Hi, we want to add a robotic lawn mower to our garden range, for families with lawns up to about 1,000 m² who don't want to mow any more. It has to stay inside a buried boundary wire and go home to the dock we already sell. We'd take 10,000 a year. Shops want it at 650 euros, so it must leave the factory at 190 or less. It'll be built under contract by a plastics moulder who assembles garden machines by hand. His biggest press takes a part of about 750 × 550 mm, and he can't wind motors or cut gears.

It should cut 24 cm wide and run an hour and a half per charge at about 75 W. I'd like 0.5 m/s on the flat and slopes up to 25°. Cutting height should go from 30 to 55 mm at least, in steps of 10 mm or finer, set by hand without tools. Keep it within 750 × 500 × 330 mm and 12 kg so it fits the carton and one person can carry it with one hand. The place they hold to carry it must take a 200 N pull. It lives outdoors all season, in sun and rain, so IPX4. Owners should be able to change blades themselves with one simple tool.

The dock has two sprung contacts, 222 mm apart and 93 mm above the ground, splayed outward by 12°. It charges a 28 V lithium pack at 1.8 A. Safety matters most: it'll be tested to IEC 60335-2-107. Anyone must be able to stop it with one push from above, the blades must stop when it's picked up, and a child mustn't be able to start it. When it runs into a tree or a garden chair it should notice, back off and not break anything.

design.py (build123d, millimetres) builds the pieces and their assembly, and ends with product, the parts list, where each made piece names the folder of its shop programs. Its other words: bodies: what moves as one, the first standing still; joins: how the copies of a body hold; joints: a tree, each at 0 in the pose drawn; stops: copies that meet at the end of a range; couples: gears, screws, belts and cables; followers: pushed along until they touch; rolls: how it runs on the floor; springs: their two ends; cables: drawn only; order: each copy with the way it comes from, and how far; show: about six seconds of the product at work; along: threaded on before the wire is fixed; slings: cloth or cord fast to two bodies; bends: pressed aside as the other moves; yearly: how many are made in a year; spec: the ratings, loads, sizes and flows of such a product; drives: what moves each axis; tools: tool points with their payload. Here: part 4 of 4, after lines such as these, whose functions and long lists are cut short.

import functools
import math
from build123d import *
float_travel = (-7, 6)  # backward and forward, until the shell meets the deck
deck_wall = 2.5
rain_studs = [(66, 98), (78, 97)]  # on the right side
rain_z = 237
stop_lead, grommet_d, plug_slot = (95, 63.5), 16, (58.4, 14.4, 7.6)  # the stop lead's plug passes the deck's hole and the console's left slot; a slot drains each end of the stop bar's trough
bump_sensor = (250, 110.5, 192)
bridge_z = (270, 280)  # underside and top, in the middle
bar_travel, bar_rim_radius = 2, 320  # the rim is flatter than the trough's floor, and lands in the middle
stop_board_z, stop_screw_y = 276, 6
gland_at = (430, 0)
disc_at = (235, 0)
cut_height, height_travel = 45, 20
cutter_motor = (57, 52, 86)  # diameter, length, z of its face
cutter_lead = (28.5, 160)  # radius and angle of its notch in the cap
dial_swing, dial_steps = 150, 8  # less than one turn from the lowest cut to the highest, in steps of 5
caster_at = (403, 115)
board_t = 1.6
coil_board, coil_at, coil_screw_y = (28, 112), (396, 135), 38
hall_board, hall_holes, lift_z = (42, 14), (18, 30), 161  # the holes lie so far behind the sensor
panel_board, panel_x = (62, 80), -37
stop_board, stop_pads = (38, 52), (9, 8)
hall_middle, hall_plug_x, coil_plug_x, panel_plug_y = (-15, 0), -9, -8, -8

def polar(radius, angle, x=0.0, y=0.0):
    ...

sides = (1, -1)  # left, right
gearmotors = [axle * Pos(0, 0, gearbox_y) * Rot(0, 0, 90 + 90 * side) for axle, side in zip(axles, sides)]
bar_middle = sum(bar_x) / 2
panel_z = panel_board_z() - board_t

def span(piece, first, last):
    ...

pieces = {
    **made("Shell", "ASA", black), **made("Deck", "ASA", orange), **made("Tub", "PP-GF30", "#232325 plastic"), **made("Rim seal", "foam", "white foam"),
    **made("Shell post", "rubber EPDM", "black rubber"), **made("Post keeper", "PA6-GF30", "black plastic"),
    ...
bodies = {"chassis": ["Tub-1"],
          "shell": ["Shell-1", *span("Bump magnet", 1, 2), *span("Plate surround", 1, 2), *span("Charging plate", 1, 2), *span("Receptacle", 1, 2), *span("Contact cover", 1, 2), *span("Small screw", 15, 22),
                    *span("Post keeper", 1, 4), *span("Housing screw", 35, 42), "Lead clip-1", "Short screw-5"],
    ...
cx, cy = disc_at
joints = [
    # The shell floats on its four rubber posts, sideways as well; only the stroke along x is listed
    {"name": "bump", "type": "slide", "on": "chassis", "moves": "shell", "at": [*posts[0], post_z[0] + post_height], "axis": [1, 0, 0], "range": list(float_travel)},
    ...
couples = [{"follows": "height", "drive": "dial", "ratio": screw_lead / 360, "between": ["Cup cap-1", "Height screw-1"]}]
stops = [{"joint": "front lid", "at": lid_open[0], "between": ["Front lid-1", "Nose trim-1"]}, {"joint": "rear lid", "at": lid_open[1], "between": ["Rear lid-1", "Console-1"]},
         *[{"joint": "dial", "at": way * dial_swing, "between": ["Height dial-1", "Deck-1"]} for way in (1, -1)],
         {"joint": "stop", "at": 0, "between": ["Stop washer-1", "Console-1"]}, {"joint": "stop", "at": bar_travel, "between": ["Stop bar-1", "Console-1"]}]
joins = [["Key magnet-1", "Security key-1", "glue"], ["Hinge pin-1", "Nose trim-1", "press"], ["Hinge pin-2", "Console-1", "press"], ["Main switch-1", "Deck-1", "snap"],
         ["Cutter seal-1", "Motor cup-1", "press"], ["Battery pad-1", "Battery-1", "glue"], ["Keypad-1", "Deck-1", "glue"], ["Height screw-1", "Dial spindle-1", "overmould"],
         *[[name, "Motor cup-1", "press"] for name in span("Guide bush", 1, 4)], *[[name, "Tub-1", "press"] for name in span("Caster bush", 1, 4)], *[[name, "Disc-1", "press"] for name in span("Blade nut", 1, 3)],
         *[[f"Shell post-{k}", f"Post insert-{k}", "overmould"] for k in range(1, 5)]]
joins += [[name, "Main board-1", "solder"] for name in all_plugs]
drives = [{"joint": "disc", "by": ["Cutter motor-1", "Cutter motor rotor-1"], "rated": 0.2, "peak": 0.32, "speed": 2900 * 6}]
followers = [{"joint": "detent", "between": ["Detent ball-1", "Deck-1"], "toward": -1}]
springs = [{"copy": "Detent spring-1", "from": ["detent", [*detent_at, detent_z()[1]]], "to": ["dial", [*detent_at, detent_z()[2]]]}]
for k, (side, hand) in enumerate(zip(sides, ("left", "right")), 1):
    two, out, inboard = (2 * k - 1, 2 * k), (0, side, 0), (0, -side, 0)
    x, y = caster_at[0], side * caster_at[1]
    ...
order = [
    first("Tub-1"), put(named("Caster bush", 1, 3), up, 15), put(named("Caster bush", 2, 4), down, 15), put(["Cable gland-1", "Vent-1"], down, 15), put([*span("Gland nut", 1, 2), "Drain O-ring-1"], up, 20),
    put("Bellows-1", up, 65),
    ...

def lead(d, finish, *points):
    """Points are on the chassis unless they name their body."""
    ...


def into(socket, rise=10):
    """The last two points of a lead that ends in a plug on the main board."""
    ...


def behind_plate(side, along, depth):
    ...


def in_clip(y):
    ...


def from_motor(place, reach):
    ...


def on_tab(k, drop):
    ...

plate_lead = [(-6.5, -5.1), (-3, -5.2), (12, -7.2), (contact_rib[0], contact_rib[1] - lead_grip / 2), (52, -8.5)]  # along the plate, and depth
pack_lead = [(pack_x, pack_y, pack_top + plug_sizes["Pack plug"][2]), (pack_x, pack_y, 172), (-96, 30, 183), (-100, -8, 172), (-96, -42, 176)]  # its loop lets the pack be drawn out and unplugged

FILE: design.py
# Supply: the battery gives 21 to 29.4 V behind its protection board, through the main switch and a 10 A fuse. A step-down converter makes 5 V, 1 A for the Hall sensors, and a regulator
# 3.3 V, 0.3 A for the controller, the tilt sensor, the stop latch and the coil amplifiers. The motors' rail, 10 A, lies behind a MOSFET that the stop latch switches.
# Charging: 1.8 A from the nose plates through a 3 A fuse, a MOSFET that the controller switches, a diode and a shunt to the pack's side of the main switch; switched off, the mower is dead in its dock.
# Two resistors across that MOSFET pass 0.1 A, which wakes a flat pack and starts the controller.
# Wheel motors (1.4 A rated, 3.2 A peak) and cutter motor (3.1 A, 5 A peak): a DRV8307 and six 60 V 50 A MOSFETs each, limited to 3.3 A and 5 A, by an eight-core lead with the Hall signals.
# Stop bar: two normally closed switches in series, fed through the security key's sensor, four cores. When the loop opens, a latch cuts the motors' rail and shorts the windings (13 A at most,
# gone in a second), without the controller; only the start key sets it again.
# Lift and bump: four Hall boards, three cores each. Boundary coils: four cores. Rain studs: one core each, on a crimped ring. Keys, lamps and the key's sensor: twelve cores to the panel board.
# The leads to the deck have slack to lift it 100 and unplug them. The nose leads are pushed on to the plates' tabs and part at bullet connectors beside the clip, and the black cable is threaded
# through the gland by that end; the bullets are drawn as cable
cables = [
    lead(4, "black rubber", *pack_lead, (-86, -46, 190), (-82, -14, 196), (-72, 18, 200), *into("battery", 14)),
    lead(2.5, "red rubber", *[(x + 3.4, y, z) for x, y, z in pack_lead], (-84, -44, 200), (-86, -10, 208), (-86, 20, 200), on_tab(0, 14), on_tab(0, 0)),
    lead(2.5, "red rubber", on_tab(1, 0), on_tab(1, 14), (-62, 42, 203), (-22, 44, 212), (-8, 32, 204), (-30, 22, 200), (-52, 22, 196), *[(x, y - 6, z) for x, y, z in into("battery")]),
    *[lead(2.5, "white rubber", *[behind_plate(side, *spot) for spot in plate_lead], *[("shell", p) for p in way], in_clip(20), in_clip(12))
      for side, way in ((1, [(480, 42, 100)]), (-1, [(484, -30, 94), (485, 5, 93), (483, 24, 94), (478, 30, 102)]))],
    lead(4.8, "black rubber", in_clip(12), in_clip(0), in_clip(-9), ("shell", (468, -25, 101)), (454, -28, 85), (439, -16, 76), (431, -3, 85), (*gland_at, 100), (*gland_at, 116), (*gland_at, 132), (424, 2, 152), (400, 14, 163),
         (340, 56, 165), (280, 85, 160), (235, 90, 160), (185, 85, 168), (100, 46, 196), (70, 36, 199), *into("charge", 11)),
    *[lead(5, "black rubber", from_motor(motor, 0), from_motor(motor, 2), (-side * 9, -side * 2, 106), (-side * 9, -side * 6, 120), (-side * 8, side * 6, 141), (-6, side * 40, 147.5), (-8, side * 78, 146), (-14, side * 96, 156),
           (-18, side * 99, 182), (-21, side * 88, 199), *into(hand, 12)) for side, hand, motor in zip(sides, ("left", "right"), gearmotors)],
    lead(5, "black rubber", *[("carrier", (*polar(r, cutter_lead[1], *disc_at), z)) for r, z in ((25, cutter_motor[2] + cutter_motor[1]), (26.5, 162), (cutter_lead[0], 184), (33, 194.5), (44, 198.5), (58, 191))],
         (158, 20, 150), (126, 20, 140), (96, 19, 176), (72, 14, 202), *into("cutter", 12)),
    lead(4, "grey rubber", (coil_at[0] + coil_plug_x, 0, coil_at[1] + board_t), (386, -2, 150), (366, -20, 158), (300, -80, 152), (235, -90, 152), (170, -82, 160), (90, -38, 186), (68, -31, 188), *into("coil")),
    *[lead(4, "grey rubber", (caster_at[0], side * (caster_at[1] + hall_plug_x), lift_z + board_t), (399, side * 104, 168), (384, side * 95, 169), (350, side * 92, 158), (290, side * 98, 148), (200, side * 112, 148), (110, side * 104, 162),
           (56, side * 83, 186), *into(f"lift {hand}")) for side, hand in zip(sides, ("left", "right"))],
    *[lead(4, "grey rubber", (bump_sensor[0] + hall_plug_x, side * bump_sensor[1], bump_sensor[2]), (238, side * 110, 182), (215, side * 110, 170), (170, side * 116, 166), (120, side * 108, 192), (60, side * 88, 200), (32, side * 80, 192),
           *into(f"bump {hand}")) for side, hand in zip(sides, ("left", "right"))],
    lead(4, "grey rubber", (panel_x, panel_plug_y, panel_z), (panel_x, panel_plug_y, panel_z - 7), (-20, -8, 210), (14, -14, 209), (22, -32, 204), (0, -42, 200), (-36, -32, 198), (-55, -22, 192), *into("panel")),
    lead(4.4, "grey rubber", (bar_middle + stop_pads[0], stop_pads[1], stop_board_z + board_t), (105, 13, 282), (107, 26, 282), (106, 42, 279), (100, 53, 275), (96, 58, 266), (95, 61, 257), (*stop_lead, 251), (*stop_lead, 243),
         (95, 64, 222), (70, 68, 210), (30, 62, 226), (-10, 66, 226), (-36, 72, 208), (-48, 77, 192), *into("stop")),
    *[lead(1.5, "yellow rubber", *[(x, reach - y, rain_z - deck_wall - 1.4) for reach in (10, 13)], (x - 8, -75, 222 + k), (20, -57, 216 + k), (-20, -63 + k, 218 + k), (-44, -76 + k, 204), *into("rain"))
      for k, (x, y) in zip((0, 2), rain_studs)]]

product = {
    "name": "Robotic lawn mower, 24 cm cut", "yearly": 10000, "pieces": pieces, "bodies": bodies, "joins": joins, "joints": joints, "stops": stops, "couples": couples, "followers": followers,
    "springs": springs, "slings": [["Bellows-1", "chassis", "carrier"]], "bends": [[f"Shell post-{k}", other] for k in range(1, 5) for other in ("Shell-1", f"Post keeper-{k}")],
    "drives": drives, "cables": cables, "order": order,
    "tools": [{"on": "Disc-1", "at": [cx, cy, cut_height], "payload_kg": 0}],
    "rolls": {"along": [1, 0, 0], "wheels": [["left wheel", "Tread-1"], ["right wheel", "Tread-2"], ["left caster wheel", *span("Caster wheel half", 1, 2)], ["right caster wheel", *span("Caster wheel half", 3, 4)]]},
    "show": [{"move": {"front lid": 60, "rear lid": 60}, "seconds": 0.7}, {"move": {"dial": -dial_swing}, "seconds": 1.2}, {"move": {"front lid": 0, "rear lid": 0}, "seconds": 0.6},
             {"move": {"roll": 700, "disc": 3600}, "seconds": 2, "steady": True}, {"move": {"bump": float_travel[0], "disc": 3960}, "seconds": 0.2, "steady": True},
             {"move": {"roll": 400, "bump": 0, "disc": 5760, "left caster.turn": 180, "right caster.turn": -180}, "seconds": 1, "steady": True}, {"move": {"stop": bar_travel}, "seconds": 0.3}],
    "spec": {"size": [660, 451, 292], "grams": 10400, "volts": 28, "watts": 75, "run_hours": 1.5,
             "loads": [{"joint": "left wheel", "newton_metres": 9}, {"joint": "dial", "newton_metres": 2}, {"on": "Console-1", "newtons": 200, "way": [0, 0, 1], "at": [bar_middle, 0, bridge_z[0]]}]}}
